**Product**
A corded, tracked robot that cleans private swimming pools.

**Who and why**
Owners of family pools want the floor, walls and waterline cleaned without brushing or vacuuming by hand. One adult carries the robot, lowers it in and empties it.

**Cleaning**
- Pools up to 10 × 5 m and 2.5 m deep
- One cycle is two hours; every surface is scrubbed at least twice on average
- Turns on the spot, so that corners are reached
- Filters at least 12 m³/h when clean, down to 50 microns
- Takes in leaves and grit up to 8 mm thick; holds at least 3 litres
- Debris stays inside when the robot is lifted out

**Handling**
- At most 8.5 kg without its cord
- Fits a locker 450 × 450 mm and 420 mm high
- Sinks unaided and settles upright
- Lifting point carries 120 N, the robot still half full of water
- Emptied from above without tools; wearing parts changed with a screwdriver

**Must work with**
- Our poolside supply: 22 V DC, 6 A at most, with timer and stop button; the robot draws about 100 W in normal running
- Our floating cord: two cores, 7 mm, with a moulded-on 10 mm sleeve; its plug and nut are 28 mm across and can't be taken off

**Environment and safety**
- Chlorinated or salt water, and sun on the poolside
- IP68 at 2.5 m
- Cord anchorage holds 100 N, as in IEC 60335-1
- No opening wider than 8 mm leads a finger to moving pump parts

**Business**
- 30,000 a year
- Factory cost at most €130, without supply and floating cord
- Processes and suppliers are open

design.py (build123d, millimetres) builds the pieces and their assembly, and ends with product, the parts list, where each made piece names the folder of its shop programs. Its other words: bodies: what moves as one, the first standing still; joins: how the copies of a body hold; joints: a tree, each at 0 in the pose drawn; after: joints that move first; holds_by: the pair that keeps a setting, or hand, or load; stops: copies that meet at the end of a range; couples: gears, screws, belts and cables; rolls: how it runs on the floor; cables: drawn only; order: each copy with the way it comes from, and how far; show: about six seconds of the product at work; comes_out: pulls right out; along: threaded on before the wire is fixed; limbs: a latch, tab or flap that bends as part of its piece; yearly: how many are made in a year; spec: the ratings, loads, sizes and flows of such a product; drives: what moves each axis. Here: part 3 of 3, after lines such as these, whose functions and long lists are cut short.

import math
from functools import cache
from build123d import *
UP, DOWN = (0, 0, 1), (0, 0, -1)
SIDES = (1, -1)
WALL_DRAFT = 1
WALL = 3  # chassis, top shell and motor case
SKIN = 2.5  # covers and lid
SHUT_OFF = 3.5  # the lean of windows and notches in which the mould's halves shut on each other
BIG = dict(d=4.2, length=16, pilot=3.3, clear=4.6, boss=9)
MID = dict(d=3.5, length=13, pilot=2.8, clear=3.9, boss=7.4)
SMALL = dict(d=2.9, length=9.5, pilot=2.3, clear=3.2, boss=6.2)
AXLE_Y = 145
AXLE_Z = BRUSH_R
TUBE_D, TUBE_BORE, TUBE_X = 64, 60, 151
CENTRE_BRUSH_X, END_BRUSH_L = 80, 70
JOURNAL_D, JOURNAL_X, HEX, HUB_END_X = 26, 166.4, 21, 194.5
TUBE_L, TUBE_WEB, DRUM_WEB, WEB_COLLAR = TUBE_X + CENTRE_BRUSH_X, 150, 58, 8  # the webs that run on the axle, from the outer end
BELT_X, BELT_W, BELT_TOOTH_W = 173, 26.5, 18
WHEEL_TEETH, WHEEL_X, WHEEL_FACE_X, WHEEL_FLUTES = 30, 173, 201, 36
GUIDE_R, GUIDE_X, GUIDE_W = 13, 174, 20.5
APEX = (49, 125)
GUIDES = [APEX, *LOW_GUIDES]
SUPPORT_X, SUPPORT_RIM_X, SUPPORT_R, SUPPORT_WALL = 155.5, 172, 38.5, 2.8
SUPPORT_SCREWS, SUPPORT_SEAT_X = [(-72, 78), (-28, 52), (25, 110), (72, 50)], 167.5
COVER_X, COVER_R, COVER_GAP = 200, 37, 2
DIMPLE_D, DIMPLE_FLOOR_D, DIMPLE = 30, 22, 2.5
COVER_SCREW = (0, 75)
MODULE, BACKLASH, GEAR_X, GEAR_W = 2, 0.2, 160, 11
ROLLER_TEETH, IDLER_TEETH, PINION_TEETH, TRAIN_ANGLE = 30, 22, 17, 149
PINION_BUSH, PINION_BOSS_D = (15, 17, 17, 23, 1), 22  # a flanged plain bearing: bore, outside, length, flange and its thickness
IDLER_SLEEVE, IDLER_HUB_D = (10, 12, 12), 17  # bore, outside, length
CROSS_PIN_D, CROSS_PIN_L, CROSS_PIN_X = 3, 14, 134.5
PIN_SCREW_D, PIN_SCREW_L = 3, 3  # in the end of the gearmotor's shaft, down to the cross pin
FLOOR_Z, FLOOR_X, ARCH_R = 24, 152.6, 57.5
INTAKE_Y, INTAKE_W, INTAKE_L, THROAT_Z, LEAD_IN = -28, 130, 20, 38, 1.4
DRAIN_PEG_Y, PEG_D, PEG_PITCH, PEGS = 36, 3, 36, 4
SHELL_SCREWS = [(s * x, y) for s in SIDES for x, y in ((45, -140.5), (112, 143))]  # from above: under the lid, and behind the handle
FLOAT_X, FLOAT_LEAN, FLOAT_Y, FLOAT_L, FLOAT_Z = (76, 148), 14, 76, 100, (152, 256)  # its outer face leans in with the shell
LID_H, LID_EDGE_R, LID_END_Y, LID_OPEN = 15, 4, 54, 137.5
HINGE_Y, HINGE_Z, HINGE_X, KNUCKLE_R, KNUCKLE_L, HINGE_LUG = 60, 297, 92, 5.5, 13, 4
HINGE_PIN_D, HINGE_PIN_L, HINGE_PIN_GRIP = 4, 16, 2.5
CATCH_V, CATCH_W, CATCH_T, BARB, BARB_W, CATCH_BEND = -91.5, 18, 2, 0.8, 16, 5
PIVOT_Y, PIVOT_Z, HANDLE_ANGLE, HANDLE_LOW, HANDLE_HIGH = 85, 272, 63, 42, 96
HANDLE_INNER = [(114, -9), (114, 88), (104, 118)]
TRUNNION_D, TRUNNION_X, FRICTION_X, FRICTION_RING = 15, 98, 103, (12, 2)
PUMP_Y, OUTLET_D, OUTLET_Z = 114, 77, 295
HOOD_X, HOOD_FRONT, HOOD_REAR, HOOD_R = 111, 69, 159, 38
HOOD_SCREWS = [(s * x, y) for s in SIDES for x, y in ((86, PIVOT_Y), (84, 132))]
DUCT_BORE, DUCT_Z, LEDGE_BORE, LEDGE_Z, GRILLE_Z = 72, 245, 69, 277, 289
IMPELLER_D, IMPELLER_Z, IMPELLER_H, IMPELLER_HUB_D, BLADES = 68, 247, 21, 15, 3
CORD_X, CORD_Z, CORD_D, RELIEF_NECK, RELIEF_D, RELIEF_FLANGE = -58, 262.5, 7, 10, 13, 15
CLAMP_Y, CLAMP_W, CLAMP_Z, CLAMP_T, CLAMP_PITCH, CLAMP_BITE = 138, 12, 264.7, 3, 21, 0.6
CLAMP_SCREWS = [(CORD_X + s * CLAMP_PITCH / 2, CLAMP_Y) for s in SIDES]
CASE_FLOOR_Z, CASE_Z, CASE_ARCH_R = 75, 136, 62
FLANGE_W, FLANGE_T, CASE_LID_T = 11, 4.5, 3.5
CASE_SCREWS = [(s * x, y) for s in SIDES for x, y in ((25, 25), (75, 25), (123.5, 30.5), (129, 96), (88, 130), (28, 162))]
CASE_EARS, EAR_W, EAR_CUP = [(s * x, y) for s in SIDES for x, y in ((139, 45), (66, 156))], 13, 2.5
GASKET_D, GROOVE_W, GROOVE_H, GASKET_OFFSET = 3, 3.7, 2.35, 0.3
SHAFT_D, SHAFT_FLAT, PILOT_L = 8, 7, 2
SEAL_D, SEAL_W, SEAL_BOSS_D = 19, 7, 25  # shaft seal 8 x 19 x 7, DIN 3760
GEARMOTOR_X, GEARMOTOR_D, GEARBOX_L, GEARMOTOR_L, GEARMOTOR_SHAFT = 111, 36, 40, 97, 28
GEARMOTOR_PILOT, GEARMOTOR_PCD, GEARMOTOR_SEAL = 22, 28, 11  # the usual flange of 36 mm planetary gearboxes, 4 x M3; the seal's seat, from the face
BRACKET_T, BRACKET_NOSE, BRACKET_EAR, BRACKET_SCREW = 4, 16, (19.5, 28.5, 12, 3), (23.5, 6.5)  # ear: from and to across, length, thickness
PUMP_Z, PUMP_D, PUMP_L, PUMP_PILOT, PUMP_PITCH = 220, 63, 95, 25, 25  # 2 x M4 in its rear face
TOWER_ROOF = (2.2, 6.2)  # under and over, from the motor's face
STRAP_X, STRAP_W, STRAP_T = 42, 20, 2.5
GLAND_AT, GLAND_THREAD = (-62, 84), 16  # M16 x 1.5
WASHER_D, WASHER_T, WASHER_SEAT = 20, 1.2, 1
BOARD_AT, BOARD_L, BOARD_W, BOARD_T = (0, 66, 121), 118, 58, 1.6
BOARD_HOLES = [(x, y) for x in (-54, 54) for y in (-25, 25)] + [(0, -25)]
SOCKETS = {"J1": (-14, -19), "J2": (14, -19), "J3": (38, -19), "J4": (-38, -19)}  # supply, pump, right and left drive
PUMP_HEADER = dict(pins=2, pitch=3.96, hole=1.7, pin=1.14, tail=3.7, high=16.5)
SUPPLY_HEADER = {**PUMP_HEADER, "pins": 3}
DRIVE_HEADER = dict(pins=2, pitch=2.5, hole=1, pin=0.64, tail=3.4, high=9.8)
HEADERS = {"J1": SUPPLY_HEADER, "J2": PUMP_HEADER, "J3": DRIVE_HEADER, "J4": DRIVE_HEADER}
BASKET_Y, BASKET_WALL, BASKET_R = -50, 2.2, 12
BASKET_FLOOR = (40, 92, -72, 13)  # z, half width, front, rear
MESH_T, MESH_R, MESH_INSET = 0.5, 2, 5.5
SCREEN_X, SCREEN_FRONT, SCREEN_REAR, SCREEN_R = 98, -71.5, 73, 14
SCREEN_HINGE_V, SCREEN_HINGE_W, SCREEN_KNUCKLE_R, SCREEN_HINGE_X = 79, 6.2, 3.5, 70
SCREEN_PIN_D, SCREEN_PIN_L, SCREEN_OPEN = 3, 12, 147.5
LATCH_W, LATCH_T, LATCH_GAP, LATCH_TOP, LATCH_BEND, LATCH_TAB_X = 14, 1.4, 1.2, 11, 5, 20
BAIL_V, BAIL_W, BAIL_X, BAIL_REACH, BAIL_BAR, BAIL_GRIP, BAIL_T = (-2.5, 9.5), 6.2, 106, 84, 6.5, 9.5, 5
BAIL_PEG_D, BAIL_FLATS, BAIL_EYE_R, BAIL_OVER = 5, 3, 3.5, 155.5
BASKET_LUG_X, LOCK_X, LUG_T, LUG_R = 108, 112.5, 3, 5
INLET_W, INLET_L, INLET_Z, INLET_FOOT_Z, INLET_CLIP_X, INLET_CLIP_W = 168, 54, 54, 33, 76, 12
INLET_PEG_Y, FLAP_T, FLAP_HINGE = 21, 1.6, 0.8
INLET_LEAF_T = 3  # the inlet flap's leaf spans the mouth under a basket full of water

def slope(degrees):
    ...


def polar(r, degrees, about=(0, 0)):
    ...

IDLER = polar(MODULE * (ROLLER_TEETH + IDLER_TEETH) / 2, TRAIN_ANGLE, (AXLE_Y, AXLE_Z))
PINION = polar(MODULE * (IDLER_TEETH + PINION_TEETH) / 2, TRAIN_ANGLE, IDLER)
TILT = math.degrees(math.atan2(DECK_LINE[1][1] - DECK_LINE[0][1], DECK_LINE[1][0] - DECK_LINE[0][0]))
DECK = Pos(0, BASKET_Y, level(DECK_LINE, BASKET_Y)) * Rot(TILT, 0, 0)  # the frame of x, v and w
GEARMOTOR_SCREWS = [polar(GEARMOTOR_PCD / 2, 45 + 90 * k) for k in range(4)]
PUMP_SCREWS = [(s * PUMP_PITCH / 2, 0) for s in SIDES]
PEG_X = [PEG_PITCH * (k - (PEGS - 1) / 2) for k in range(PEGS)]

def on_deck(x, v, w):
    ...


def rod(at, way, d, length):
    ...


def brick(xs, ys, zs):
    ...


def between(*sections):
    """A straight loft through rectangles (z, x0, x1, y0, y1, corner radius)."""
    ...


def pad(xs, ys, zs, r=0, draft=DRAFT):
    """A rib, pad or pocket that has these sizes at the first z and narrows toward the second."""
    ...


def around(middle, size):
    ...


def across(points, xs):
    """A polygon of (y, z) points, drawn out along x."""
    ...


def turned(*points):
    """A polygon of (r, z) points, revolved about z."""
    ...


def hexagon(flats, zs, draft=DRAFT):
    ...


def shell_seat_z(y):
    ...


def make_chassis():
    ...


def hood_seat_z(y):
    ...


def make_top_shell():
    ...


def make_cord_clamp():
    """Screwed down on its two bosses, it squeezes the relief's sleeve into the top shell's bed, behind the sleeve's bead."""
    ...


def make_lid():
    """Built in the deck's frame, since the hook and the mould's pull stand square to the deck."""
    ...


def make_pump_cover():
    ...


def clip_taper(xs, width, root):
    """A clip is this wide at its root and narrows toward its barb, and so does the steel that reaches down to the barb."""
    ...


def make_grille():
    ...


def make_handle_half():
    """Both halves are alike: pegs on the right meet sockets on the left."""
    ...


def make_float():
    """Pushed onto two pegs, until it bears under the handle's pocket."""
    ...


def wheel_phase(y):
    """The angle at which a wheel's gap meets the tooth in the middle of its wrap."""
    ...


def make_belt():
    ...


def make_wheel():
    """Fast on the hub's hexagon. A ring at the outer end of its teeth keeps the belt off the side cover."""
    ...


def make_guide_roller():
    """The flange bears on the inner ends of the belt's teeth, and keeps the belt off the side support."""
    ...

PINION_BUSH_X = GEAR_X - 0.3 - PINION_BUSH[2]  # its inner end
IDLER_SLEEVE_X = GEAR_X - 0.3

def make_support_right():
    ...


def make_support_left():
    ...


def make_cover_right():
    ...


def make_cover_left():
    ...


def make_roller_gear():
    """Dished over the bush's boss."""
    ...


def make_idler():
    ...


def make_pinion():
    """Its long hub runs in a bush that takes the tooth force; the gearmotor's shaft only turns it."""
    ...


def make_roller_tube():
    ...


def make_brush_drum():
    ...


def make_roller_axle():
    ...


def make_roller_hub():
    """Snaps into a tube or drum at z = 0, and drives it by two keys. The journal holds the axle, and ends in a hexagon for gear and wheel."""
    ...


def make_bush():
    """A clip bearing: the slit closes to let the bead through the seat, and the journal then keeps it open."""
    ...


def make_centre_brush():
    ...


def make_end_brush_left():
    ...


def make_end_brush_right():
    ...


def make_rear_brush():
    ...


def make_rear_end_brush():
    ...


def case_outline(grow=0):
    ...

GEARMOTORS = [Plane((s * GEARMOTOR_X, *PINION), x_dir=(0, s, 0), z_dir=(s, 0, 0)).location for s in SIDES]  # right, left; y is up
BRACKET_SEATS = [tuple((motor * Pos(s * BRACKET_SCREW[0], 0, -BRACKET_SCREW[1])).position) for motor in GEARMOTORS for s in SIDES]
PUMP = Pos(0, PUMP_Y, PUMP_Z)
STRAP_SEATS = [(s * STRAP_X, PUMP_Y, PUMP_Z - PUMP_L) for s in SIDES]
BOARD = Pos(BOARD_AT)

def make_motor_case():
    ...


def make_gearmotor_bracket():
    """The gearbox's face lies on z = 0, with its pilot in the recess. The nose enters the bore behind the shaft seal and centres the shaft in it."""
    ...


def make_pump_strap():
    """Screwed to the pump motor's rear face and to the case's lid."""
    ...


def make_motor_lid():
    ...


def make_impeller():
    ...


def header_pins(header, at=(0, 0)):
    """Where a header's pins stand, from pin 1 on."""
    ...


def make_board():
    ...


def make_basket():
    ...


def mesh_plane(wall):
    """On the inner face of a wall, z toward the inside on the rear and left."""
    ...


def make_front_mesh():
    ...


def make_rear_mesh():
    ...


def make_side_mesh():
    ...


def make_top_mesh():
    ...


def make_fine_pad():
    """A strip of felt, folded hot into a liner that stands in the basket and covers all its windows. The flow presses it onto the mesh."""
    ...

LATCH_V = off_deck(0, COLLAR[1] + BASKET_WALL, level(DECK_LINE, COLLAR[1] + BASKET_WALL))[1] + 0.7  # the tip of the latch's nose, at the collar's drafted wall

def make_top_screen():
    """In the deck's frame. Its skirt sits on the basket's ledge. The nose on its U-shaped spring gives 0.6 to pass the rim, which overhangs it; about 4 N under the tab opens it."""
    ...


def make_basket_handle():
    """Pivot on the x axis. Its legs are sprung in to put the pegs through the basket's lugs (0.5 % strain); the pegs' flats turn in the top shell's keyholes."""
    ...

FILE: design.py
def inlet_window(side):
    """Over each barb, for the steel that forms it; the flap covers it."""
    face, foot, head = INLET_CLIP_X + 2, BASKET_FLOOR[0] - 0.1, INLET_Z + 1
    slot = between((foot, face, face + 1.2, -10, 10, 0), (head, face - 0.15, face + 1.2 + (head - foot) * slope(SHUT_OFF), -10, 10, 0))
    return Rot(0, 0, 90 - 90 * side) * (slot & clip_taper((60, 100), INLET_CLIP_W, INLET_Z - BASKET_WALL))


@cache
def make_inlet():
    """The seat of the non-return flap: a tray, a spigot over the chassis's throat, and two clips."""
    floor, roof, catch = BASKET_FLOOR[0] + BASKET_WALL, INLET_Z - BASKET_WALL, BASKET_FLOOR[0] - 0.1
    mouth = INTAKE_W + 2 * SKIN + 2.2, INTAKE_L + 2 * SKIN + 2.2
    with BuildPart() as part:
        add(pad(around(0, INLET_W), around(0, INLET_L), (floor, INLET_Z), 6, WALL_DRAFT))
        add(pad(around(0, INLET_W - 4), around(0, INLET_L - 4), (floor, roof), 4, WALL_DRAFT), mode=Mode.SUBTRACT)
        add(pad(around(0, mouth[0] + 4.4), around(0, mouth[1] + 4.4), (roof, INLET_FOOT_Z), 8))
        add(pad(around(0, mouth[0]), around(0, mouth[1]), (INLET_FOOT_Z, INLET_Z), 6), mode=Mode.SUBTRACT)
        chamfer(part.faces().sort_by(Axis.Z)[0].inner_wires()[0].edges(), LEAD_IN)
        face = INLET_CLIP_X + 2
        clip = across([(face - 2, roof + 1), (face - 1.7, catch - 3.5), (face - 0.6, catch - 3.5), (face + 0.9, catch - 0.6), (face + 0.9, catch), (face, catch), (face, roof + 1)], (-10, 10))
        with PolarLocations(0, 2):
            add(Rot(0, 0, -90) * clip & clip_taper((60, 100), INLET_CLIP_W, roof))
        add([inlet_window(s) for s in SIDES] + [rod((x, INLET_PEG_Y, roof - 1), UP, PEG_D + 0.1, 5) for x in PEG_X], mode=Mode.SUBTRACT)
    return part.part


def flap(width, length, grip, leaf=FLAP_T):
    """A soft leaf from y = -4 to length, on z = 0, with a thin hinge and barbed pegs for a wall grip thick."""
    r = PEG_D / 2
    with BuildPart() as part:
        with BuildSketch():
            with Locations((0, (length - 4) / 2)):
                RectangleRounded(width, length + 4, 3)
        extrude(amount=leaf)
        strip = [(-5, leaf + 1), (-5, FLAP_T), (4, FLAP_T)]
        add(across([*strip, (5, FLAP_HINGE), (7, FLAP_HINGE), (8, leaf), (8, leaf + 1)], around(0, width + 2)), mode=Mode.SUBTRACT)
        with Locations(*[(x, 0) for x in PEG_X]):
            add(turned((0, 0), (r, 0), (r, -grip), (r + 0.5, -grip - 0.1), (r + 0.5, -grip - 0.5), (r - 0.6, -grip - 3), (0, -grip - 3)))
    return part.part


INLET_FLAP = (162, 42)
DRAIN_FLAP = (166, 37)


@cache
def make_inlet_flap():
    return flap(*INLET_FLAP, BASKET_WALL, INLET_LEAF_T)


@cache
def make_drain_flap():
    return flap(*DRAIN_FLAP, WALL)


# ---- Bought parts


def pan_screw(d, length, head, high, tip):
    with BuildPart() as part:
        add(turned((0, -length), (tip[0] / 2, -length), (d / 2, tip[1] - length), (d / 2, 0), (head / 2, 0), (head / 2, high * 0.55), (head * 0.44, high * 0.82), (head * 0.32, high), (0, high)))
        with PolarLocations(0, 2, 0, 180):
            add(between((high * 0.4, *around(0, d * 0.4), *around(0, d * 0.2), 0), (high, *around(0, d), *around(0, d * 0.2), 0)), mode=Mode.SUBTRACT)
    return part.part


def tapping_screw(size):
    d = size["d"]
    return pan_screw(d, size["length"], round(1.9 * d, 1), round(0.83 * d, 1), (0.2 * d, 0.8 * d))


def pin(d, length):
    """The knurl or the thread that makes it grip is left undrawn"""
    with BuildPart() as part:
        Cylinder(d / 2, length, align=(Align.CENTER, Align.CENTER, Align.MIN))
        chamfer(part.edges().filter_by(GeomType.CIRCLE), d / 10)
    return part.part


def sleeve(bore, d, length):
    return turned((bore / 2, 0), (d / 2, 0), (d / 2, length), (bore / 2, length))


def o_ring(bore, cord):
    with BuildPart() as part:
        Torus((bore + cord) / 2, cord / 2)
    return part.part


def make_case_ring():
    """A plain O-ring, as it lies in the case's groove."""
    path = case_outline(GASKET_OFFSET).wire()
    with BuildPart() as part:
        with BuildSketch(Plane(path @ 0, z_dir=path % 0)):
            Circle(GASKET_D / 2)
        sweep(path=path)
    return part.part


def make_shaft_seal():
    r, shaft = SEAL_D / 2 + 0.12, SHAFT_D / 2
    return turned((shaft, 0), (r - 0.4, 0), (r, 0.5), (r, SEAL_W), (r - 1.6, SEAL_W), (r - 1.6, 1.8), (shaft + 1.8, 1.8), (shaft + 1.8, 5.5), (shaft + 0.5, 5.5), (shaft, 4.5), (shaft + 0.6, 2), (shaft, 1))


def flanged_bush(bore, d, length, flange, thick):
    return turned((bore / 2, 0), (d / 2 - 0.4, 0), (d / 2, 0.6), (d / 2, length - thick), (flange / 2, length - thick), (flange / 2, length), (bore / 2, length))


def motor_case(pilot, *outline):
    """The face at z = 0, with its pilot and the bore of the shaft."""
    return turned((SHAFT_D / 2 + 0.05, PILOT_L), (pilot / 2, PILOT_L), (pilot / 2, 0), *outline, (0, outline[-1][1]), (0, -30), (SHAFT_D / 2 + 0.05, -30))


GEARMOTOR_TABS = [(s * 12, s * 7, -GEARMOTOR_L - 3) for s in SIDES]
PUMP_TABS = [(s * 6, -PUMP_D / 2 - 6, 6 - PUMP_L) for s in SIDES]


def make_gearmotor():
    r = GEARMOTOR_D / 2
    with BuildPart() as part:
        add(motor_case(GEARMOTOR_PILOT, (r - 0.5, 0), (r, -0.5), (r, -GEARBOX_L), (r - 0.2, -GEARBOX_L), (r - 0.2, 2 - GEARMOTOR_L), (r - 2, -GEARMOTOR_L)))
        add([brick(around(x, 2.8), around(y, 0.6), (z, -GEARMOTOR_L)) for x, y, z in GEARMOTOR_TABS])
        add([rod((x, y, 0), DOWN, 3, 8) for x, y in GEARMOTOR_SCREWS], mode=Mode.SUBTRACT)
    return part.part


def make_gearmotor_shaft():
    with BuildPart() as part:
        add(rod((0, 0, -29.9), UP, SHAFT_D, 29.9 + GEARMOTOR_SHAFT))
        chamfer(part.faces().sort_by(Axis.Z)[-1].edges(), 0.8)
        add(rod((-10, 0, CROSS_PIN_X - GEARMOTOR_X), (1, 0, 0), CROSS_PIN_D, 20), mode=Mode.SUBTRACT)
        add(rod((0, 0, GEARMOTOR_SHAFT), DOWN, PIN_SCREW_D, PIN_SCREW_L + 0.8), mode=Mode.SUBTRACT)  # tapped M3, into the cross hole
    return part.part


def make_pin_screw():
    """A slotted set screw that locks the cross pin, so that a screwdriver frees it."""
    with BuildPart() as part:
        add(pin(PIN_SCREW_D, PIN_SCREW_L))
        add(brick((-2, 2), around(0, 0.4), (PIN_SCREW_L - 0.9, PIN_SCREW_L + 1)), mode=Mode.SUBTRACT)
    return part.part


def make_pump_motor():
    r = PUMP_D / 2
    with BuildPart() as part:
        add(motor_case(PUMP_PILOT, (r - 1, 0), (r, -1), (r, -10), (r - 0.4, -10), (r - 0.4, 18 - PUMP_L), (r, 18 - PUMP_L), (r, 1 - PUMP_L), (r - 1, -PUMP_L)))
        add([brick(around(x, 4.8), (y, 2 - r), around(z, 0.8)) for x, y, z in PUMP_TABS])
        add([rod((x, y, -PUMP_L), UP, 4, 9) for x, y in PUMP_SCREWS], mode=Mode.SUBTRACT)
    return part.part


PUMP_SHAFT = IMPELLER_Z + IMPELLER_H - SKIN - PUMP_Z


def make_pump_shaft():
    with BuildPart() as part:
        add(rod((0, 0, -29.9), UP, SHAFT_D, 29.9 + PUMP_SHAFT))
        chamfer(part.faces().sort_by(Axis.Z)[-1].edges(), 0.5)
        add([brick((SHAFT_FLAT - SHAFT_D / 2, 10), (-5, 5), (PUMP_SHAFT - 8, PUMP_SHAFT)), rod((0, 0, PUMP_SHAFT), DOWN, 4, 10)], mode=Mode.SUBTRACT)
    return part.part


def make_gland():
    with BuildPart() as part:
        add(turned((0, -8), (GLAND_THREAD / 2, -8), (GLAND_THREAD / 2, 3.5), (7.6, 3.5), (7.6, 19), (9.5, 19), (9.5, 21), (7.6, 25), (0, 25)))
        add([hexagon(19, (0, 3.5), 0), hexagon(18.5, (5.5, 19), 0)])
        add(rod((0, 0, -8), UP, CORD_D, 33), mode=Mode.SUBTRACT)
    return part.part


def make_gland_nut():
    with BuildPart() as part:
        add(hexagon(19, (0, 4), 0))
        add(rod((0, 0, 0), UP, GLAND_THREAD, 4), mode=Mode.SUBTRACT)
    return part.part


def make_cord_relief():
    """Moulded onto the cord. Its neck lies in the pump cover's rear wall, at z = 0 and below; its sleeve runs on under the clamp, and ends in a bead that takes the pull."""
    r, neck, bore, bead = RELIEF_D / 2, RELIEF_NECK / 2, CORD_D / 2, CLAMP_Y - CLAMP_W / 2 - 0.2 - HOOD_REAR
    inside = [(bore, bead - 5), (RELIEF_FLANGE / 2, bead - 5), (RELIEF_FLANGE / 2, bead), (neck, bead), (neck, -6), (RELIEF_FLANGE / 2, -6), (RELIEF_FLANGE / 2, -SKIN - 0.3)]
    return turned(*inside, (neck, -SKIN - 0.3), (neck, 0.3), (r, 0.3), (r, 4), (bore + 1, 30), (bore, 30))


def header_tails(header):
    return [brick(around(x, header["pin"]), around(y, header["pin"]), (-header["tail"], 1)) for x, y in header_pins(header)]


def latching_plug(header):
    """A JST VH header with its latching plug, on the board's top face."""
    xs, high = around(0, header["pins"] * header["pitch"]), header["high"]
    with BuildPart() as part:
        add(brick(xs, (-4.3, 4.3), (0, 3.2)))
        add([brick(xs, (-3, 3), (3.2, high)), brick(around(0, 4), (3, 5.2), (6, high - 1))])
        add(header_tails(header))
    return part.part


def make_board_plug():
    return latching_plug(PUMP_HEADER)


def make_supply_board_plug():
    return latching_plug(SUPPLY_HEADER)


def make_drive_board_plug():
    """A shrouded JST XH header with its keyed plug."""
    with BuildPart() as part:
        add(brick(around(0, 7.4), (-3.4, 2.35), (0, 7)))
        add(brick(around(0, 7.3), (-2.6, 1.5), (7, DRIVE_HEADER["high"])))
        add(header_tails(DRIVE_HEADER))
    return part.part


def make_cord_plug():
    with BuildPart() as part:
        add(turned((0, 0), (5.5, 0), (7.8, 13.8), (7, 13.8), (7, 30), (8, 30), (8, 46), (0, 46)))
        add(rod((0, 0, 46), UP, 12, 10) - brick((-7, 7), (3.5, 7), (46, 56)))
        add([rod((s * 2.5, -0.5, 56), DOWN, 2, 8) for s in SIDES], mode=Mode.SUBTRACT)
    return part.part


def make_plug_nut():
    """Sleeve and hand nut."""
    with BuildPart() as part:
        add(turned((7, 14), (7, 30), (8, 30), (8, 38), (11, 38), (11, 42), (PLUG_R, 42), (PLUG_R, 26), (10.5, 23), (8.5, 14)))
        with PolarLocations(PLUG_R + 0.8, 12, 15):
            add(rod((0, 0, 24), UP, 4, 20), mode=Mode.SUBTRACT)
    return part.part


# ---- Places

PLUG_R, PLUG_AT = 14, (70, 262)
SIDE = Plane.YZ.location
HANDLE = Pos(0, PIVOT_Y, PIVOT_Z) * Rot(HANDLE_ANGLE, 0, 0)
INLET = Pos(0, INTAKE_Y, 0)
PLUG = Pos(*PLUG_AT, PLUG_R) * Rot(0, 90, 0)
BAILS = [DECK * Pos(0, v, BAIL_W) * Rot(0, 0, turn) for v, turn in zip(BAIL_V, (180, 0))]
AXLES = [(s * AXLE_Y, AXLE_Z) for s in SIDES]  # rear, front
CASE_SCREW_Z = CASE_Z + CASE_LID_T


def sideways(side, x, at, turn=0):
    """On an axis along the rollers, x from the middle, with z pointing outward."""
    return Plane((side * x, *at), x_dir=(0, *polar(1, turn)), z_dir=(side, 0, 0)).location


def on_roller(side, x, axle):
    return sideways(side, x, axle, wheel_phase(axle[0]))


def meshed(turn, teeth, other):
    """The angle at which the next gear of the train meshes."""
    return TRAIN_ANGLE + 180 - (0.5 - (TRAIN_ANGLE - turn) * teeth / 360) * 360 / other


IDLER_TURN = meshed(wheel_phase(AXLE_Y), ROLLER_TEETH, IDLER_TEETH)
PINION_TURN = meshed(IDLER_TURN, IDLER_TEETH, PINION_TEETH)

if __name__ == "__main__":
    big, mid, small = (tapping_screw(size) for size in (BIG, MID, SMALL))
    m3_screw, m4_screw = pan_screw(3, 10, 5.6, 2.4, (2.4, 0.4)), pan_screw(4, 10, 8, 3.1, (3.1, 0.5))
    friction_ring, pinion_bush, idler_sleeve, cross_pin = o_ring(*FRICTION_RING), flanged_bush(*PINION_BUSH), sleeve(*IDLER_SLEEVE), pin(CROSS_PIN_D, CROSS_PIN_L)
    gearmotor, gearmotor_shaft, pin_screw = make_gearmotor(), make_gearmotor_shaft(), make_pin_screw()
    seal, drive_board_plug, hinge_pin, screen_pin = make_shaft_seal(), make_drive_board_plug(), pin(HINGE_PIN_D, HINGE_PIN_L), pin(SCREEN_PIN_D, SCREEN_PIN_L)
    rear, front = AXLES
    flip = Rot(180, 0, 0)
    assembly = Compound(children=[
        Location() * make_chassis(),  # Chassis-1
        Location() * make_top_shell(),  # Top shell-1
        DECK * make_lid(),  # Lid-1
        *[sideways(s, HINGE_X + 0.4 + HINGE_LUG - HINGE_PIN_L + HINGE_PIN_GRIP, (HINGE_Y, HINGE_Z)) * hinge_pin for s in SIDES],  # Lid pin
        Location() * make_pump_cover(),  # Pump cover-1
        *[Pos(x, y, hood_seat_z(y) - WALL) * flip * mid for x, y in HOOD_SCREWS],  # Pump cover screw
        Pos(0, PUMP_Y, GRILLE_Z) * make_grille(),  # Outlet grille-1
        *[HANDLE * Rot(0, turn, 0) * make_handle_half() for turn in (0, 180)],  # Handle half
        *[sideways(s, FRICTION_X, (PIVOT_Y, PIVOT_Z)) * friction_ring for s in SIDES],  # Friction ring
        *[Pos(0, FLOAT_Y, 0) * Rot(0, 0, turn) * make_float() for turn in (0, 180)],  # Float
        *[Pos(x, y, shell_seat_z(y)) * big for x, y in SHELL_SCREWS],  # Shell screw
        Pos(0, DRAIN_PEG_Y, FLOOR_Z) * Rot(0, 180, 0) * make_drain_flap(),  # Drain flap-1
        SIDE * make_support_right(),  # Right side support-1
        SIDE * make_support_left(),  # Left side support-1
        *[sideways(s, SUPPORT_SEAT_X + SUPPORT_WALL, at) * big for s in SIDES for at in SUPPORT_SCREWS],  # Support screw
        *[sideways(s, SUPPORT_X, at) * make_bush() for s in SIDES for at in AXLES],  # Roller bush
        SIDE * make_cover_right(),  # Right side cover-1
        SIDE * make_cover_left(),  # Left side cover-1
        *[sideways(s, COVER_X - DIMPLE, at) * small for s in SIDES for at in (APEX, COVER_SCREW)],  # Cover screw
        *[sideways(s, GUIDE_X + GUIDE_W / 2, at) * make_guide_roller() for s in SIDES for at in GUIDES],  # Guide roller
        *[Pos(s * (BELT_X + BELT_W / 2) - BELT_W / 2, 0, 0) * SIDE * make_belt() for s in SIDES],  # Track belt
        *[on_roller(s, WHEEL_X, at) * make_wheel() for s in SIDES for at in AXLES],  # Wheel
        *[on_roller(s, HUB_END_X + SKIN, at) * big for s in SIDES for at in AXLES],  # Wheel screw
        *[on_roller(s, TUBE_X, at) * make_roller_hub() for s in SIDES for at in AXLES],  # Roller hub
        *[on_roller(-s, TUBE_X, at) * make_roller_tube() for s, at in zip(SIDES, AXLES)],  # Roller tube
        *[on_roller(s, TUBE_X, at) * make_brush_drum() for s, at in zip(SIDES, AXLES)],  # Brush drum
        *[on_roller(1, 0, at) * make_roller_axle() for at in AXLES],  # Roller axle
        on_roller(1, 0, front) * make_centre_brush(),  # Centre brush-1
        on_roller(1, END_BRUSH_L / 2 - TUBE_X, front) * make_end_brush_left(),  # Left end brush-1
        on_roller(1, TUBE_X - END_BRUSH_L / 2, front) * make_end_brush_right(),  # Right end brush-1
        on_roller(1, TUBE_L / 2 - TUBE_X, rear) * make_rear_brush(),  # Rear brush-1
        on_roller(1, TUBE_X - END_BRUSH_L / 2, rear) * make_rear_end_brush(),  # Rear end brush-1
        *[on_roller(s, GEAR_X, rear) * make_roller_gear() for s in SIDES],  # Roller gear
        *[sideways(s, GEAR_X, IDLER, IDLER_TURN) * make_idler() for s in SIDES],  # Idler gear
        *[sideways(s, IDLER_SLEEVE_X, IDLER) * idler_sleeve for s in SIDES],  # Idler sleeve
        *[sideways(s, GEAR_X, PINION, PINION_TURN) * make_pinion() for s in SIDES],  # Drive pinion
        *[sideways(s, PINION_BUSH_X, PINION) * pinion_bush for s in SIDES],  # Pinion bush
        *[sideways(s, CROSS_PIN_X, PINION, PINION_TURN) * Rot(0, 90, 0) * Pos(0, 0, -CROSS_PIN_L / 2) * cross_pin for s in SIDES],  # Cross pin
        *[sideways(s, GEARMOTOR_X + GEARMOTOR_SHAFT - PIN_SCREW_L, PINION, PINION_TURN) * pin_screw for s in SIDES],  # Pin screw
        Location() * make_motor_case(),  # Motor case-1
        Location() * make_motor_lid(),  # Motor case lid-1
        Pos(0, 0, CASE_Z - GROOVE_H + GASKET_D / 2) * make_case_ring(),  # Case O-ring-1
        *[Pos(x, y, CASE_SCREW_Z) * mid for x, y in CASE_SCREWS],  # Case screw
        *[Pos(x, y, CASE_Z) * big for x, y in CASE_EARS],  # Block screw
        *[motor * gearmotor for motor in GEARMOTORS],  # Gearmotor
        *[sideways(s, GEARMOTOR_X, PINION, PINION_TURN) * gearmotor_shaft for s in SIDES],  # Gearmotor shaft
        *[motor * make_gearmotor_bracket() for motor in GEARMOTORS],  # Gearmotor bracket
        *[motor * Pos(x, y, BRACKET_T) * m3_screw for motor in GEARMOTORS for x, y in GEARMOTOR_SCREWS],  # Gearmotor screw
        *[Pos(x, y, z + BRACKET_EAR[3]) * mid for x, y, z in BRACKET_SEATS],  # Bracket screw
        PUMP * make_pump_motor(),  # Pump motor-1
        PUMP * make_pump_shaft(),  # Pump rotor-1
        PUMP * Pos(0, 0, -PUMP_L - STRAP_T) * make_pump_strap(),  # Pump strap-1
        *[PUMP * Pos(x, y, -PUMP_L - STRAP_T) * flip * m4_screw for x, y in PUMP_SCREWS],  # Pump motor screw
        *[Pos(x, y, z - STRAP_T) * flip * mid for x, y, z in STRAP_SEATS],  # Strap screw
        *[place * seal for place in (*(motor * Pos(0, 0, GEARMOTOR_SEAL) for motor in GEARMOTORS), PUMP * Pos(0, 0, TOWER_ROOF[1] - 1))],  # Shaft seal
        Pos(0, PUMP_Y, IMPELLER_Z) * make_impeller(),  # Impeller-1
        Pos(0, PUMP_Y, IMPELLER_Z + IMPELLER_H) * m4_screw,  # Impeller screw-1
        BOARD * make_board(),  # Control board-1
        *[BOARD * Pos(x, y, BOARD_T) * small for x, y in BOARD_HOLES],  # Board screw
        BOARD * Pos(*SOCKETS["J1"], BOARD_T) * make_supply_board_plug(),  # Supply board plug-1
        BOARD * Pos(*SOCKETS["J2"], BOARD_T) * make_board_plug(),  # Board plug-1
        *[BOARD * Pos(*SOCKETS[name], BOARD_T) * drive_board_plug for name in ("J3", "J4")],  # Drive board plug
        Pos(*GLAND_AT, CASE_SCREW_Z) * make_gland(),  # Cable gland-1
        Pos(*GLAND_AT, CASE_SCREW_Z - WASHER_SEAT) * sleeve(GLAND_THREAD, WASHER_D, WASHER_T),  # Gland washer-1
        Pos(*GLAND_AT, CASE_Z) * flip * make_gland_nut(),  # Gland nut-1
        Pos(CORD_X, HOOD_REAR, CORD_Z) * Rot(-90, 0, 0) * make_cord_relief(),  # Cord relief-1
        Pos(CORD_X, CLAMP_Y, CLAMP_Z) * make_cord_clamp(),  # Cord clamp-1
        *[Pos(x, y, CLAMP_Z + CLAMP_T) * mid for x, y in CLAMP_SCREWS],  # Clamp screw
        PLUG * make_cord_plug(),  # Cord plug-1
        PLUG * make_plug_nut(),  # Plug nut-1
        Location() * make_basket(),  # Basket-1
        mesh_plane("front").location * Pos(0, 0, -MESH_T) * make_front_mesh(),  # Front mesh-1
        mesh_plane("rear").location * make_rear_mesh(),  # Rear mesh-1
        *[mesh_plane(s).location * Pos(0, 0, -MESH_T * (s > 0)) * make_side_mesh() for s in SIDES],  # Side mesh
        INLET * make_inlet(),  # Inlet-1
        INLET * Pos(0, INLET_PEG_Y, INLET_Z) * Rot(0, 0, 180) * make_inlet_flap(),  # Inlet flap-1
        Location() * make_fine_pad(),  # Fine filter pad-1
        DECK * make_top_screen(),  # Top screen-1
        DECK * Pos(0, 0, -MESH_T) * make_top_mesh(),  # Top mesh-1
        *[DECK * sideways(s, SCREEN_HINGE_X + 0.4 + LUG_T - SCREEN_PIN_L, (SCREEN_HINGE_V, SCREEN_HINGE_W)) * screen_pin for s in SIDES],  # Screen pin
        *[bail * make_basket_handle() for bail in BAILS],  # Basket handle
    ])


def copies(name, *numbers):
    return [f"{name}-{n}" for n in numbers]


def count(name, n):
    return copies(name, *range(1, n + 1))


def made(folder, material, finish):
    return {"folder": folder, "material": material, "finish": finish}


def stainless(name):
    return {"bought": name, "material": "stainless steel 316", "finish": "stainless steel"}


def tapping(size):
    return stainless(f"TAPPING {size['d']}x{size['length']}")


def nitrile(name):
    return {"bought": name, "material": "rubber NBR", "finish": "black rubber"}


def put(names, way, travel, **words):
    return {"put": [names] if isinstance(names, str) else names, "from": list(way), "travel": travel, **words}


def hinge(name, on, moves, at, axis=(1, 0, 0), **words):
    return {"name": name, "type": "hinge", "on": on, "moves": moves, "at": list(at), "axis": list(axis), **words}


def lead(finish, d, *points):
    return {"d": d, "finish": finish, "through": [["frame", list(at), list(way)] for at, way in points]}


def socket_pin(name, k):
    """Where a lead's first or second core enters its plug: at the first pin, or at the last."""
    return tuple((BOARD * Pos(*header_pins(HEADERS[name], SOCKETS[name])[-k], BOARD_T + HEADERS[name]["high"])).position)


def beside(points, k):
    """The way of the second core, over the first."""
    return [((x, y, z + 2.2 * k), way) for (x, y, z), way in points]


def drive_lead(n, k):
    """From its plug over the board's end, and back under the board, in front of the gearmotor, to a tab."""
    s, (x, y, z) = SIDES[n], (GEARMOTORS[n] * Pos(GEARMOTOR_TABS[k])).position
    lane = 112 - 2.5 * k
    way = [((s * 44.5, 46 + 2.5 * k, 137.5), (s, 0, 0)), ((s * 56, 49 + 2.5 * k, 131), (s, 0, -0.3)), ((s * (66 + 2 * k), 46, 121), DOWN), ((s * 60, 46.8, lane + 2), (-s, 0, -0.3)), ((s * 14, 46.8, lane), (-s, 0, 0))]
    return [(socket_pin(("J3", "J4")[n], k), UP), *way, ((s * 3, (y + 47) / 2, (z + lane) / 2), BACK), ((x, y, z), (s, 0, 0))]


RIGHT, LEFT, FORWARD, BACK = (1, 0, 0), (-1, 0, 0), (0, -1, 0), (0, 1, 0)
CORD_LOOP = [((CORD_X, 105, 241), DOWN), ((-50, 112, 192), (0, 0.2, -1)), ((-52, 137, 167), BACK), ((-60, 162, 194), UP), ((-66, 135, 221), FORWARD), ((-66, 107, 221), FORWARD), ((*GLAND_AT, 197), DOWN)]
SUPPLY_LOOP = [((-72, 84, 124), LEFT), ((-86, 72, 125), FORWARD), ((-74, 60, 128), RIGHT), ((-52, 60, 130), RIGHT), ((-32, 56, 143), (1, -0.3, 0.3))]
PUMP_LOOP = [((26, 52, 145), (1, 0.5, 0)), ((44, 58, 140), (1, 0, -0.7)), ((70, 56, 129), RIGHT), ((80, 64, 129), BACK), ((70, 71, 129), LEFT), ((22, 66, 129), LEFT)]
OUT = {1: RIGHT, -1: LEFT}
NORMAL = (0, *polar(1, 90 + TILT))
BLACK, WHITE, GLOSS = "#17171b plastic", "#e9e9ec plastic", "#23222b plastic"
WIRES = ("red plastic", "black plastic")
GEARMOTOR_THREADS = [{"male": False, "d": 3, "pitch": 0.5, "from": [x, y, 0], "to": [x, y, -8]} for x, y in GEARMOTOR_SCREWS]
PUMP_THREADS = [{"male": False, "d": 4, "pitch": 0.7, "from": [x, y, -PUMP_L], "to": [x, y, 9 - PUMP_L]} for x, y in PUMP_SCREWS]
GEARMOTOR_NAME = "DC gear motor 36 mm, planetary, brushed, 24 V 10 W, 71:1, 80 rpm, 1.2 N m, stainless 8 mm shaft"
PUMP_NAME = "DC motor 63 mm, brushed, 24 V 60 W, 3000 rpm, two ball bearings, 110 C thermal cut-out in the winding, stainless 8 mm shaft"
PLUG_NAME = "keyed two-pin plug with sleeve and hand nut, 30 V 10 A, IP68"
TRACKS = ((1, "right"), (2, "left"))
GUIDE_NAMES = [f"{side} {place} guide" for _, side in TRACKS for place in ("upper", "front", "middle")]
FLOATS = count("Float", 2)
BOARD_PLUGS = ["Supply board plug-1", "Board plug-1", *count("Drive board plug", 2)]
LID_FREE = {"lid catch": CATCH_BEND}
LID_UP = {**LID_FREE, "lid": LID_OPEN}
BAILS_UP = {"front basket handle": 90 + TILT, "rear basket handle": 90 - TILT}


def gearmotor_steps(k):
    """The motor is screwed to its bracket, lowered into the case, and slid outward through its seal."""
    side = SIDES[k - 1]
    unit = [{"put": [f"Gearmotor-{k}", f"Gearmotor shaft-{k}"]}, put(f"Gearmotor bracket-{k}", OUT[side], 35), put(copies("Gearmotor screw", *range(4 * k - 3, 4 * k + 1)), OUT[side], 20)]
    return [
        put(f"Shaft seal-{k}", OUT[side], 15),
        {"group": f"gearmotor {k}", "steps": unit},
        {"put": [f"@gearmotor {k}"], "path": [[-side * (GEARMOTOR_SHAFT - 6.5), 0, 0], [0, 0, 70]]},
        put(copies("Bracket screw", 2 * k - 1, 2 * k), UP, 50),
        put(f"Cross pin-{k}", (0, *polar(1, PINION_TURN)), 14),
        put(f"Pin screw-{k}", OUT[side], 15),
    ]


def support_steps(k):
    side, word = SIDES[k - 1], TRACKS[k - 1][1]
    parts = [put(copies("Roller bush", 2 * k - 1, 2 * k), OUT[-side], 20), put(f"Pinion bush-{k}", OUT[side], 35), put(f"Idler sleeve-{k}", OUT[side], 20)]
    return [
        {"group": f"{word} support", "steps": [{"put": [f"{word.title()} side support-1"]}, *parts]},
        put(f"@{word} support", OUT[side], 50),
        put(copies("Support screw", *range(4 * k - 3, 4 * k + 1)), OUT[side], 45),
    ]


def track_steps(k):
    """The pinion goes in alone, with the body still open, so that its slot is seen to take the cross pin."""
    side, word = SIDES[k - 1], TRACKS[k - 1][1]
    pair = 2 * k - 1, 2 * k
    return [
        put(f"Drive pinion-{k}", OUT[side], 70),
        put(f"Roller gear-{k}", OUT[side], 45),
        put(f"Idler gear-{k}", OUT[side], 45),
        put(copies("Guide roller", *range(3 * k - 2, 3 * k + 1)), OUT[side], 30),
        put(f"Track belt-{k}", OUT[side], 40),
        put(copies("Wheel", *pair), OUT[side], 40),
        put(copies("Wheel screw", *pair), OUT[side], 25),
        put(f"{word.title()} side cover-1", OUT[side], 40),
        put(copies("Cover screw", *pair), OUT[side], 20),
    ]


# The four roller parts, in the order of their wheels: the tube or drum, and its brushes
ROLLERS = {
    "right rear roller": ("Brush drum-1", ["Rear end brush-1"]),
    "right front roller": ("Roller tube-2", ["Centre brush-1", "Right end brush-1"]),
    "left rear roller": ("Roller tube-1", ["Rear brush-1"]),
    "left front roller": ("Brush drum-2", ["Left end brush-1"]),
}
CARRIED = {"right rear roller": ["Roller gear-1"], "right front roller": ["Roller axle-2"], "left rear roller": ["Roller gear-2", "Roller axle-1"], "left front roller": []}


def roller_steps(k, name):
    (tube, brushes), way = ROLLERS[name], OUT[SIDES[k > 2]]
    return {"group": name, "steps": [{"put": [tube]}, *[put(piece, way, TUBE_L + 10) for piece in brushes], put(f"Roller hub-{k}", way, 25)]}


product = {
    "name": "Tracked pool cleaning robot",
    "yearly": 30000,
    "pieces": {
        "Chassis": made("chassis", "ABS", GLOSS),
        "Top shell": made("top_shell", "ASA", "#186ba2 plastic"),
        "Lid": made("lid", "PC", "#2c2a32 plastic"),
        "Pump cover": made("pump_cover", "ASA", BLACK),
        "Outlet grille": made("grille", "ASA", BLACK),
        "Handle half": made("handle_half", "ASA", "#2f2e33 plastic"),
        "Float": made("float", "foam", "white foam"),
        "Drain flap": made("drain_flap", "TPE", "black rubber"),
        "Right side support": made("support_right", "ABS", GLOSS),
        "Left side support": made("support_left", "ABS", GLOSS),
        "Right side cover": made("cover_right", "ASA", "#35333f plastic"),
        "Left side cover": made("cover_left", "ASA", "#35333f plastic"),
        "Roller bush": made("bush", "acetal (POM)", BLACK),
        "Guide roller": made("guide_roller", "acetal (POM)", WHITE),
        "Track belt": made("belt", "TPU", "black rubber"),
        "Wheel": made("wheel", "acetal (POM)", WHITE),
        "Roller hub": made("roller_hub", "PP-GF30", BLACK),
        "Roller tube": made("roller_tube", "ABS", BLACK),
        "Brush drum": made("brush_drum", "ABS", BLACK),
        "Roller axle": made("roller_axle", "stainless steel 316", "stainless steel"),
        "Centre brush": made("centre_brush", "TPE", "black rubber"),
        "Left end brush": made("end_brush_left", "TPE", "#dcdcdc plastic"),
        "Right end brush": made("end_brush_right", "TPE", "#dcdcdc plastic"),
        "Rear brush": made("rear_brush", "TPE", "black rubber"),
        "Rear end brush": made("rear_end_brush", "TPE", "black rubber"),
        "Roller gear": made("roller_gear", "acetal (POM)", WHITE),
        "Idler gear": made("idler", "acetal (POM)", WHITE),
        "Drive pinion": made("pinion", "acetal (POM)", WHITE),
        "Motor case": made("motor_case", "PP-GF30", BLACK),
        "Motor case lid": made("motor_lid", "PP-GF30", BLACK),
        "Gearmotor bracket": made("gearmotor_bracket", "zinc", "zinc"),
        "Pump strap": made("pump_strap", "galvanised steel DX51D", "zinc steel"),
        "Cord clamp": made("cord_clamp", "PP-GF30", BLACK),
        "Impeller": made("impeller", "PP-GF30", "#8a8d92 plastic"),
        "Control board": made("board", "FR4", "green plastic"),
        "Basket": made("basket", "PP", "#9a9ca0 plastic"),
        "Top screen": made("top_screen", "PP", "#9a9ca0 plastic"),
        "Basket handle": made("basket_handle", "PP-GF30", BLACK),
        "Inlet": made("inlet", "PP", BLACK),
        "Inlet flap": made("inlet_flap", "TPE", "black rubber"),
        "Front mesh": made("front_mesh", "fabric", "white fabric"),
        "Rear mesh": made("rear_mesh", "fabric", "white fabric"),
        "Side mesh": made("side_mesh", "fabric", "white fabric"),
        "Top mesh": made("top_mesh", "fabric", "white fabric"),  # woven to 50 microns, as fine as the pad, which covers the other windows
        "Fine filter pad": made("fine_pad", "felt", "white felt"),
        # Each motor is drawn as its case and its shaft, which is cut to order; the rotor's mass is counted with the case
        "Gearmotor": {"bought": GEARMOTOR_NAME, "finish": "zinc steel", "material": "steel", "grams": 390, "threads": GEARMOTOR_THREADS},
        "Gearmotor shaft": {**stainless(GEARMOTOR_NAME), "grams": 23, "threads": [{"male": False, "d": PIN_SCREW_D, "pitch": 0.5, "from": [0, 0, GEARMOTOR_SHAFT], "to": [0, 0, GEARMOTOR_SHAFT - PIN_SCREW_L]}]},
        "Pump motor": {"bought": PUMP_NAME, "finish": "zinc steel", "material": "steel", "grams": 1070, "threads": PUMP_THREADS},
        "Pump rotor": {**stainless(PUMP_NAME), "grams": 30, "threads": [{"male": False, "d": 4, "pitch": 0.7, "from": [0, 0, PUMP_SHAFT], "to": [0, 0, PUMP_SHAFT - 10]}]},
        "Shaft seal": {**nitrile("twin-lip shaft seal 8x19x7 NBR, stainless spring"), "grams": 3},
        "Case O-ring": nitrile("O-ring 200x3 NBR"),
        "Pinion bush": {"bought": "flanged polymer plain bearing 15x17x17, for use under water", "material": "PET", "finish": "black plastic", "grams": 2},
        "Gland washer": nitrile("flat sealing washer 16x20x1.2 NBR, for an M16 gland"),
        "Friction ring": {**nitrile("ORING 12x2"), "material": "rubber EPDM"},
        "Board plug": {"bought": "JST VH two-pin header with latching plug, 10 A", "material": "PA6", "finish": "white plastic", "grams": 2},
        "Supply board plug": {"bought": "JST VH three-pin header with latching plug, 10 A", "material": "PA6", "finish": "white plastic", "grams": 3},
        "Drive board plug": {"bought": "JST XH two-pin shrouded header with keyed plug, 3 A", "material": "PA6", "finish": "white plastic", "grams": 1},
        "Cable gland": {"bought": "GLAND M16", "finish": "black plastic"},
        "Gland nut": {"bought": "gland locknut M16x1.5", "material": "PA6", "finish": "black plastic", "threads": [{"male": False, "d": GLAND_THREAD, "pitch": 1.5, "from": [0, 0, 0], "to": [0, 0, 4]}]},
        "Cord relief": {"bought": "strain relief grommet with bend guard, moulded onto the 7 mm cord of the cord set", "material": "TPE", "finish": "black rubber"},
        "Cord plug": {"bought": PLUG_NAME, "material": "PVC", "finish": "#1c6fd0 plastic", "grams": 14},
        "Plug nut": {"bought": PLUG_NAME, "material": "PA6", "finish": "black plastic", "grams": 7},
        "Lid pin": stainless("knurled hinge pin 4x16, A4"),
        "Screen pin": stainless("knurled hinge pin 3x12, A4"),
        "Cross pin": stainless("plain parallel pin 3x14, h8, A4"),
        "Pin screw": {**stainless("slotted set screw M3x3, A4, with a locking patch on the thread"), "threads": [{"male": True, "d": PIN_SCREW_D, "pitch": 0.5, "from": [0, 0, PIN_SCREW_L], "to": [0, 0, 0]}]},
        "Idler sleeve": stainless("ground bearing sleeve 10x12x12, A4"),
        "Gearmotor screw": stainless("ISO7045 M3x10"),  # these three come with a locking patch on the thread
        "Pump motor screw": stainless("ISO7045 M4x10"),
        "Impeller screw": stainless("ISO7045 M4x10"),
        **{name: tapping(BIG) for name in ("Shell screw", "Support screw", "Wheel screw", "Block screw")},
        **{name: tapping(MID) for name in ("Pump cover screw", "Case screw", "Bracket screw", "Strap screw", "Clamp screw")},
        **{name: tapping(SMALL) for name in ("Cover screw", "Board screw")},
    },
    "bodies": {
        "frame": ["Chassis-1"],
        **{name: [tube, *brushes, *CARRIED[name], *(f"{part}-{k}" for part in ("Roller hub", "Wheel", "Wheel screw"))] for k, (name, (tube, brushes)) in enumerate(ROLLERS.items(), 1)},
        **{f"{side} idler": [f"Idler gear-{k}"] for k, side in TRACKS},
        **{f"{side} pinion": [f"Gearmotor shaft-{k}", f"Cross pin-{k}", f"Pin screw-{k}", f"Drive pinion-{k}"] for k, side in TRACKS},
        "impeller": ["Pump rotor-1", "Impeller-1", "Impeller screw-1"],
        **{name: [f"Guide roller-{k + 1}"] for k, name in enumerate(GUIDE_NAMES)},
        "handle": count("Handle half", 2) + count("Friction ring", 2),
        "lid": ["Lid-1"],
        "basket": ["Basket-1", "Front mesh-1", "Rear mesh-1", *count("Side mesh", 2), "Inlet-1", "Inlet flap-1", "Fine filter pad-1"],
        "top screen": ["Top screen-1", "Top mesh-1", *count("Screen pin", 2)],
        "front basket handle": ["Basket handle-1"],
        "rear basket handle": ["Basket handle-2"],
    },
    "joins": [
        *[[f"Roller bush-{k}", "Right side support-1" if k < 3 else "Left side support-1", "snap"] for k in range(1, 5)],
        *[[pin, "Pump cover-1", "press"] for pin in count("Lid pin", 2)],
        *[[pin, "Top screen-1", "press"] for pin in count("Screen pin", 2)],
        *[[piece, tube, "press"] for tube, brushes in ROLLERS.values() for piece in brushes],
        *[[f"Roller hub-{k}", tube, "snap"] for k, (tube, _) in enumerate(ROLLERS.values(), 1)],
        *[[f"{name}-{k}", f"{side.title()} side support-1", "press"] for k, side in TRACKS for name in ("Pinion bush", "Idler sleeve")],
        *[[name, "Top shell-1", "press"] for name in FLOATS],
        *[[name, "Control board-1", "solder"] for name in BOARD_PLUGS],
        *[[name, "Basket-1", "weld"] for name in ("Front mesh-1", "Rear mesh-1", *count("Side mesh", 2))],
        ["Top mesh-1", "Top screen-1", "weld"],
        ["Fine filter pad-1", "Basket-1", "rests"],
        ["Handle half-1", "Handle half-2", "weld"],
        *[[name, "Motor case-1", "press"] for name in count("Shaft seal", 2)],
        ["Shaft seal-3", "Motor case lid-1", "press"],
        *[[f"Cross pin-{k}", f"Gearmotor shaft-{k}", "press"] for k, _ in TRACKS],  # the pin screw presses it fast
        ["Outlet grille-1", "Pump cover-1", "snap"],
        ["Inlet-1", "Basket-1", "snap"],
        ["Inlet flap-1", "Inlet-1", "snap"],
        ["Drain flap-1", "Chassis-1", "snap"],
    ],
    "joints": [
        *[hinge(name, "frame", name, (SIDES[k // 2] * SUPPORT_X, *AXLES[k % 2])) for k, name in enumerate(ROLLERS)],
        *[hinge(f"{side} {name}", "frame", f"{side} {name}", (SIDES[k - 1] * (GEAR_X + GEAR_W / 2), *at)) for k, side in TRACKS for name, at in (("idler", IDLER), ("pinion", PINION))],
        hinge("impeller", "frame", "impeller", (0, PUMP_Y, IMPELLER_Z), UP),
        *[hinge(name, "frame", name, (SIDES[k // 3] * (GUIDE_X + GUIDE_W / 2), *GUIDES[k % 3])) for k, name in enumerate(GUIDE_NAMES)],
        hinge("handle", "frame", "handle", (0, PIVOT_Y, PIVOT_Z), range=[HANDLE_LOW - HANDLE_ANGLE, HANDLE_HIGH - HANDLE_ANGLE], holds_by=["Friction ring-1", "Pump cover-1"]),
        hinge("lid", "frame", "lid", (0, HINGE_Y, HINGE_Z), LEFT, range=[0, LID_OPEN], after=LID_FREE, holds_by="hand"),
        {"name": "basket", "type": "slide", "on": "frame", "moves": "basket", "at": on_deck(0, 0, 0), "axis": UP, "range": [0, 260], "comes_out": True, "after": {**LID_UP, **BAILS_UP}, "holds_by": "hand"},
        # The open lid ends the screen's swing; out of the robot it opens further
        hinge("top screen", "basket", "top screen", on_deck(0, SCREEN_HINGE_V, SCREEN_HINGE_W), LEFT, range=[0, SCREEN_OPEN], after={**LID_UP, "screen latch": LATCH_BEND}, holds_by="hand"),
        hinge("front basket handle", "basket", "front basket handle", on_deck(0, BAIL_V[0], BAIL_W), LEFT, range=[0, BAIL_OVER], after=LID_UP, holds_by="hand"),
        hinge("rear basket handle", "basket", "rear basket handle", on_deck(0, BAIL_V[1], BAIL_W), RIGHT, range=[0, BAIL_OVER], after=LID_UP, holds_by="hand"),
    ],
    "stops": [
        {"joint": "handle", "at": HANDLE_LOW - HANDLE_ANGLE, "between": ["Handle half-2", "Top shell-1"]},
        {"joint": "lid", "at": LID_OPEN, "between": ["Lid-1", "Handle half-1"]},  # the open lid leans on the handle, wherever that is set
        {"joint": "front basket handle", "at": BAIL_OVER, "between": ["Basket handle-1", "Basket handle-2"]},
        {"joint": "rear basket handle", "at": BAIL_OVER, "between": ["Basket handle-2", "Basket handle-1"]},
    ],
    "limbs": [
        # No finger touches the lid catch: its ramps bend it as the lid is lifted or pressed home
        {"name": "lid catch", "of": "Lid-1", "box": [[-CATCH_W, CATCH_V - BARB - 0.1, -10], [CATCH_W, CATCH_V + 3, 9]], "at": on_deck(0, CATCH_V + 1, 9), "axis": RIGHT, "range": [0, CATCH_BEND]},
        {"name": "screen latch", "of": "Top screen-1", "box": [[-LATCH_W / 2 - 0.5, LATCH_V - 1, -3], [LATCH_W / 2 + 0.5, SCREEN_FRONT + LATCH_T + 0.3, LATCH_TOP - 2]], "at": on_deck(0, SCREEN_FRONT + LATCH_T / 2, LATCH_TOP - 2), "axis": RIGHT, "range": [0, LATCH_BEND]},
        {"name": "inlet flap", "of": "Inlet flap-1", "box": [[-90, 6, -1], [90, 50, INLET_LEAF_T + 1]], "at": [0, INTAKE_Y + INLET_PEG_Y - 6, INLET_Z + FLAP_HINGE / 2], "axis": LEFT, "range": [0, 60]},
        {"name": "drain flap", "of": "Drain flap-1", "box": [[-90, 6, -1], [90, 50, 3]], "at": [0, DRAIN_PEG_Y + 6, FLOOR_Z - FLAP_HINGE / 2], "axis": LEFT, "range": [0, 35]},
    ],
    "couples": [
        *[{"follows": f"{side} idler", "drive": f"{side} rear roller", "ratio": -ROLLER_TEETH / IDLER_TEETH, "between": [f"Idler gear-{k}", f"Roller gear-{k}"]} for k, side in TRACKS],
        *[{"follows": f"{side} pinion", "drive": f"{side} idler", "ratio": -IDLER_TEETH / PINION_TEETH, "between": [f"Drive pinion-{k}", f"Idler gear-{k}"]} for k, side in TRACKS],
        *[{"follows": f"{side} front roller", "drive": f"{side} rear roller", "between": copies("Wheel", 2 * k, 2 * k - 1), "belt": f"Track belt-{k}"} for k, side in TRACKS],
        *[{"follows": GUIDE_NAMES[n], "drive": f"{side} rear roller", "between": [f"Guide roller-{n + 1}", f"Wheel-{2 * k - 1}"], "belt": f"Track belt-{k}"} for k, side in TRACKS for n in range(3 * k - 3, 3 * k)],
    ],
    "rolls": {"along": FORWARD, "wheels": [[name, *brushes] for name, (_, brushes) in ROLLERS.items()], "driven_by": "right rear roller"},
    "drives": [
        # 1.2 N m x 30 / 17, less a third for the wet gears and bushes; 1.8 N m at the bridge's current limit
        *[{"joint": f"{side} rear roller", "by": [f"Gearmotor-{k}", f"Gearmotor shaft-{k}"], "rated": 1.4, "peak": 2.1, "speed": 247} for k, side in TRACKS],
        {"joint": "impeller", "by": ["Pump motor-1", "Pump rotor-1"], "rated": 0.19, "peak": 0.23, "speed": 16500},
    ],
    # One rail: 22 V DC, 6 A, from the poolside supply (a cabinet of its own, with timer, stop button and overload trip) through the swivel float, the cord plug and the grey cord to J1.
    # Pump motor, 3.1 A, with a thermal cut-out of its own: fuse F1 4 A, low-side switch Q1 with freewheel diode, and a shunt that the amplifier U6 reads, from J2 by the 1 mm2 pair.
    # Gearmotors, 0.7 A each and 1.1 A at their limit: fuse F2 3 A, H-bridges U3 and U4 with current limit and shunt, from J3 and J4 by the 0.33 mm2 pairs. No brakes, no encoders.
    # 3.3 V, 10 mA from U1, behind F2, for the controller U2, the amplifier U6, the accelerometer U5, which reads slope and wall either way up, and the thermistor R13 under the pump motor.
    # The grey cord is 3 m long, drawn short, and comes with its plug and relief; a loop of it lies in the body, so that the top shell lifts off and is laid beside
    "cables": [
        lead(
            "#8e9196 plastic", CORD_D, ((*PLUG_AT, PLUG_R), LEFT), ((0, 255, 80), UP), ((-35, 235, 215), (-0.25, -0.2, 1)),
            ((CORD_X, HOOD_REAR + 30, CORD_Z), FORWARD), ((CORD_X, CLAMP_Y - 11.5, CORD_Z), FORWARD), *CORD_LOOP, ((*GLAND_AT, CASE_SCREW_Z - 8), DOWN),
        ),
        # The leads from the case's lid are long enough to plug in with the lid held beside
        *[lead(finish, 2, ((GLAND_AT[0] + (k - 0.5) * 2.4, GLAND_AT[1], CASE_SCREW_Z - 8), DOWN), *beside(SUPPLY_LOOP, k), (socket_pin("J1", k), DOWN)) for k, finish in enumerate(WIRES)],
        *[lead(finish, 2, (socket_pin("J2", k), UP), *beside(PUMP_LOOP, k), ((PUMP * Pos(PUMP_TABS[k])).position, BACK)) for k, finish in enumerate(WIRES)],
        *[lead(finish, 1.6, *drive_lead(n, k)) for n in range(2) for k, finish in enumerate(WIRES)],
    ],
    "order": [
        {"put": ["Chassis-1"]},
        put("Drain flap-1", DOWN, 15),
        {"group": "board", "steps": [{"put": ["Control board-1"]}, put(BOARD_PLUGS, UP, 20)]},
        {"group": "pump motor", "steps": [{"put": ["Pump motor-1", "Pump rotor-1"]}, put("Pump strap-1", DOWN, 15), put(count("Pump motor screw", 2), DOWN, 20)]},
        {"group": "pump", "steps": [
            {"put": ["Motor case lid-1"]},
            put("Shaft seal-3", UP, 15),
            put("Gland washer-1", UP, 15),
            put("Cable gland-1", UP, 20),
            put("Gland nut-1", DOWN, 15),
            put("@pump motor", DOWN, 140),
            put(count("Strap screw", 2), DOWN, 20),
        ]},
        {"group": "motor block", "steps": [
            {"put": ["Motor case-1"]},
            *gearmotor_steps(1),
            *gearmotor_steps(2),
            put("@board", UP, 50),
            put(count("Board screw", len(BOARD_HOLES)), UP, 45),
            put("Case O-ring-1", UP, 15),
            put("@pump", UP, 30),
            put(count("Case screw", len(CASE_SCREWS)), UP, 20),
            put("Impeller-1", UP, 30),
            put("Impeller screw-1", UP, 20),
        ]},
        put("@motor block", UP, 170),
        put(count("Block screw", 4), UP, 25),
        *[roller_steps(k, name) for k, name in enumerate(ROLLERS, 1)],
        *support_steps(1),
        put("@right rear roller", LEFT, 400),
        put("@right front roller", LEFT, 400),
        put(count("Roller axle", 2), LEFT, 400),
        put("@left rear roller", LEFT, 400),
        put("@left front roller", LEFT, 400),
        *support_steps(2),
        *track_steps(1),
        *track_steps(2),
        {"group": "handle", "steps": [{"put": ["Handle half-2"]}, put("Handle half-1", (0, *polar(1, HANDLE_ANGLE + 90)), 15), put("Friction ring-1", LEFT, 15), put("Friction ring-2", RIGHT, 15)]},

        {"group": "top", "steps": [
            {"put": ["Top shell-1"]},
            put("@handle", UP, 50),
            put("Cord relief-1", UP, 30),  # with the shell held beside the chassis, and the cord's plug passed up through the hatch
            put("Cord clamp-1", UP, 20),
            put(count("Clamp screw", 2), UP, 20),
            put("Pump cover-1", UP, 60),
            put(count("Pump cover screw", 4), DOWN, 25),
            put(FLOATS, DOWN, 110),
            put("Outlet grille-1", UP, 25),
        ]},
        put("@top", UP, 150),
        put(copies("Shell screw", 1, 3), UP, 200),
        {"put": copies("Shell screw", 2, 4), "path": [[0, 0, 60], [0, 120, 0]]},  # the handle is set upright for the screwdriver
        {"group": "screen", "steps": [{"put": ["Top screen-1"]}, put("Top mesh-1", [-c for c in NORMAL], 10)]},
        {"group": "inlet", "steps": [{"put": ["Inlet-1"]}, put("Inlet flap-1", UP, 15)]},
        {"group": "basket", "steps": [
            {"put": ["Basket-1"]},
            put("@inlet", UP, 250),
            {"put": ["Front mesh-1"], "path": [[0, 60, 15], [0, 0, 230]]},
            {"put": ["Rear mesh-1"], "path": [[0, -10, 15], [0, 0, 230]]},
            {"put": ["Side mesh-1"], "path": [[-20, 0, 15], [0, 0, 230]]},
            {"put": ["Side mesh-2"], "path": [[20, 0, 15], [0, 0, 230]]},
            put("Fine filter pad-1", UP, 230),
            put("@screen", UP, 30),
            put("Screen pin-1", RIGHT, 15),
            put("Screen pin-2", LEFT, 15),
        ]},
        put("@basket", UP, 260),
        put(count("Basket handle", 2), UP, 30),  # each with its legs sprung in, until its pegs enter the lugs
        {"put": ["Lid-1"], "path": [[0, *polar(1, TILT)], [40 * c for c in NORMAL]]},
        put("Lid pin-1", RIGHT, 20),
        put("Lid pin-2", LEFT, 20),
        put(["Cord plug-1", "Plug nut-1"], UP, 30),
    ],
    "show": [
        {"move": {"right rear roller": 480, "left rear roller": 480, "impeller": 2160}, "seconds": 2, "steady": True},
        {"move": {"right rear roller": 120, "left rear roller": 120, "impeller": 3780, "handle": HANDLE_LOW - HANDLE_ANGLE}, "seconds": 1.5, "steady": True},
        {"move": LID_FREE, "seconds": 0.2},
        {"move": {"lid": LID_OPEN}, "seconds": 0.8},
        {"move": {**BAILS_UP, "lid catch": 0}, "seconds": 0.5},
        {"move": {"basket": 150}, "seconds": 1},
    ],
    "spec": {
        "grams": 7000,
        "volts": 22, "watts": 100, "ip": 68,
        "loads": [{"on": half, "newtons": 60, "way": [0, *polar(1, HANDLE_ANGLE)], "at": list((HANDLE * Pos(0, HANDLE_INNER[2][1], 0)).position)} for half in count("Handle half", 2)]  # 12 kg, lifted out while it drains
        + [{"on": "Cord clamp-1", "newtons": 100, "way": BACK}],  # the cord's pull, as in IEC 60335-1
        "flows": [{"of": "water", "bar": 0.1, "in": [0, INTAKE_Y, FLOOR_Z + 4], "out": [22, PUMP_Y, LEDGE_Z - 4], "open": {"inlet flap": 60}, "bore": 5}],
    },
}
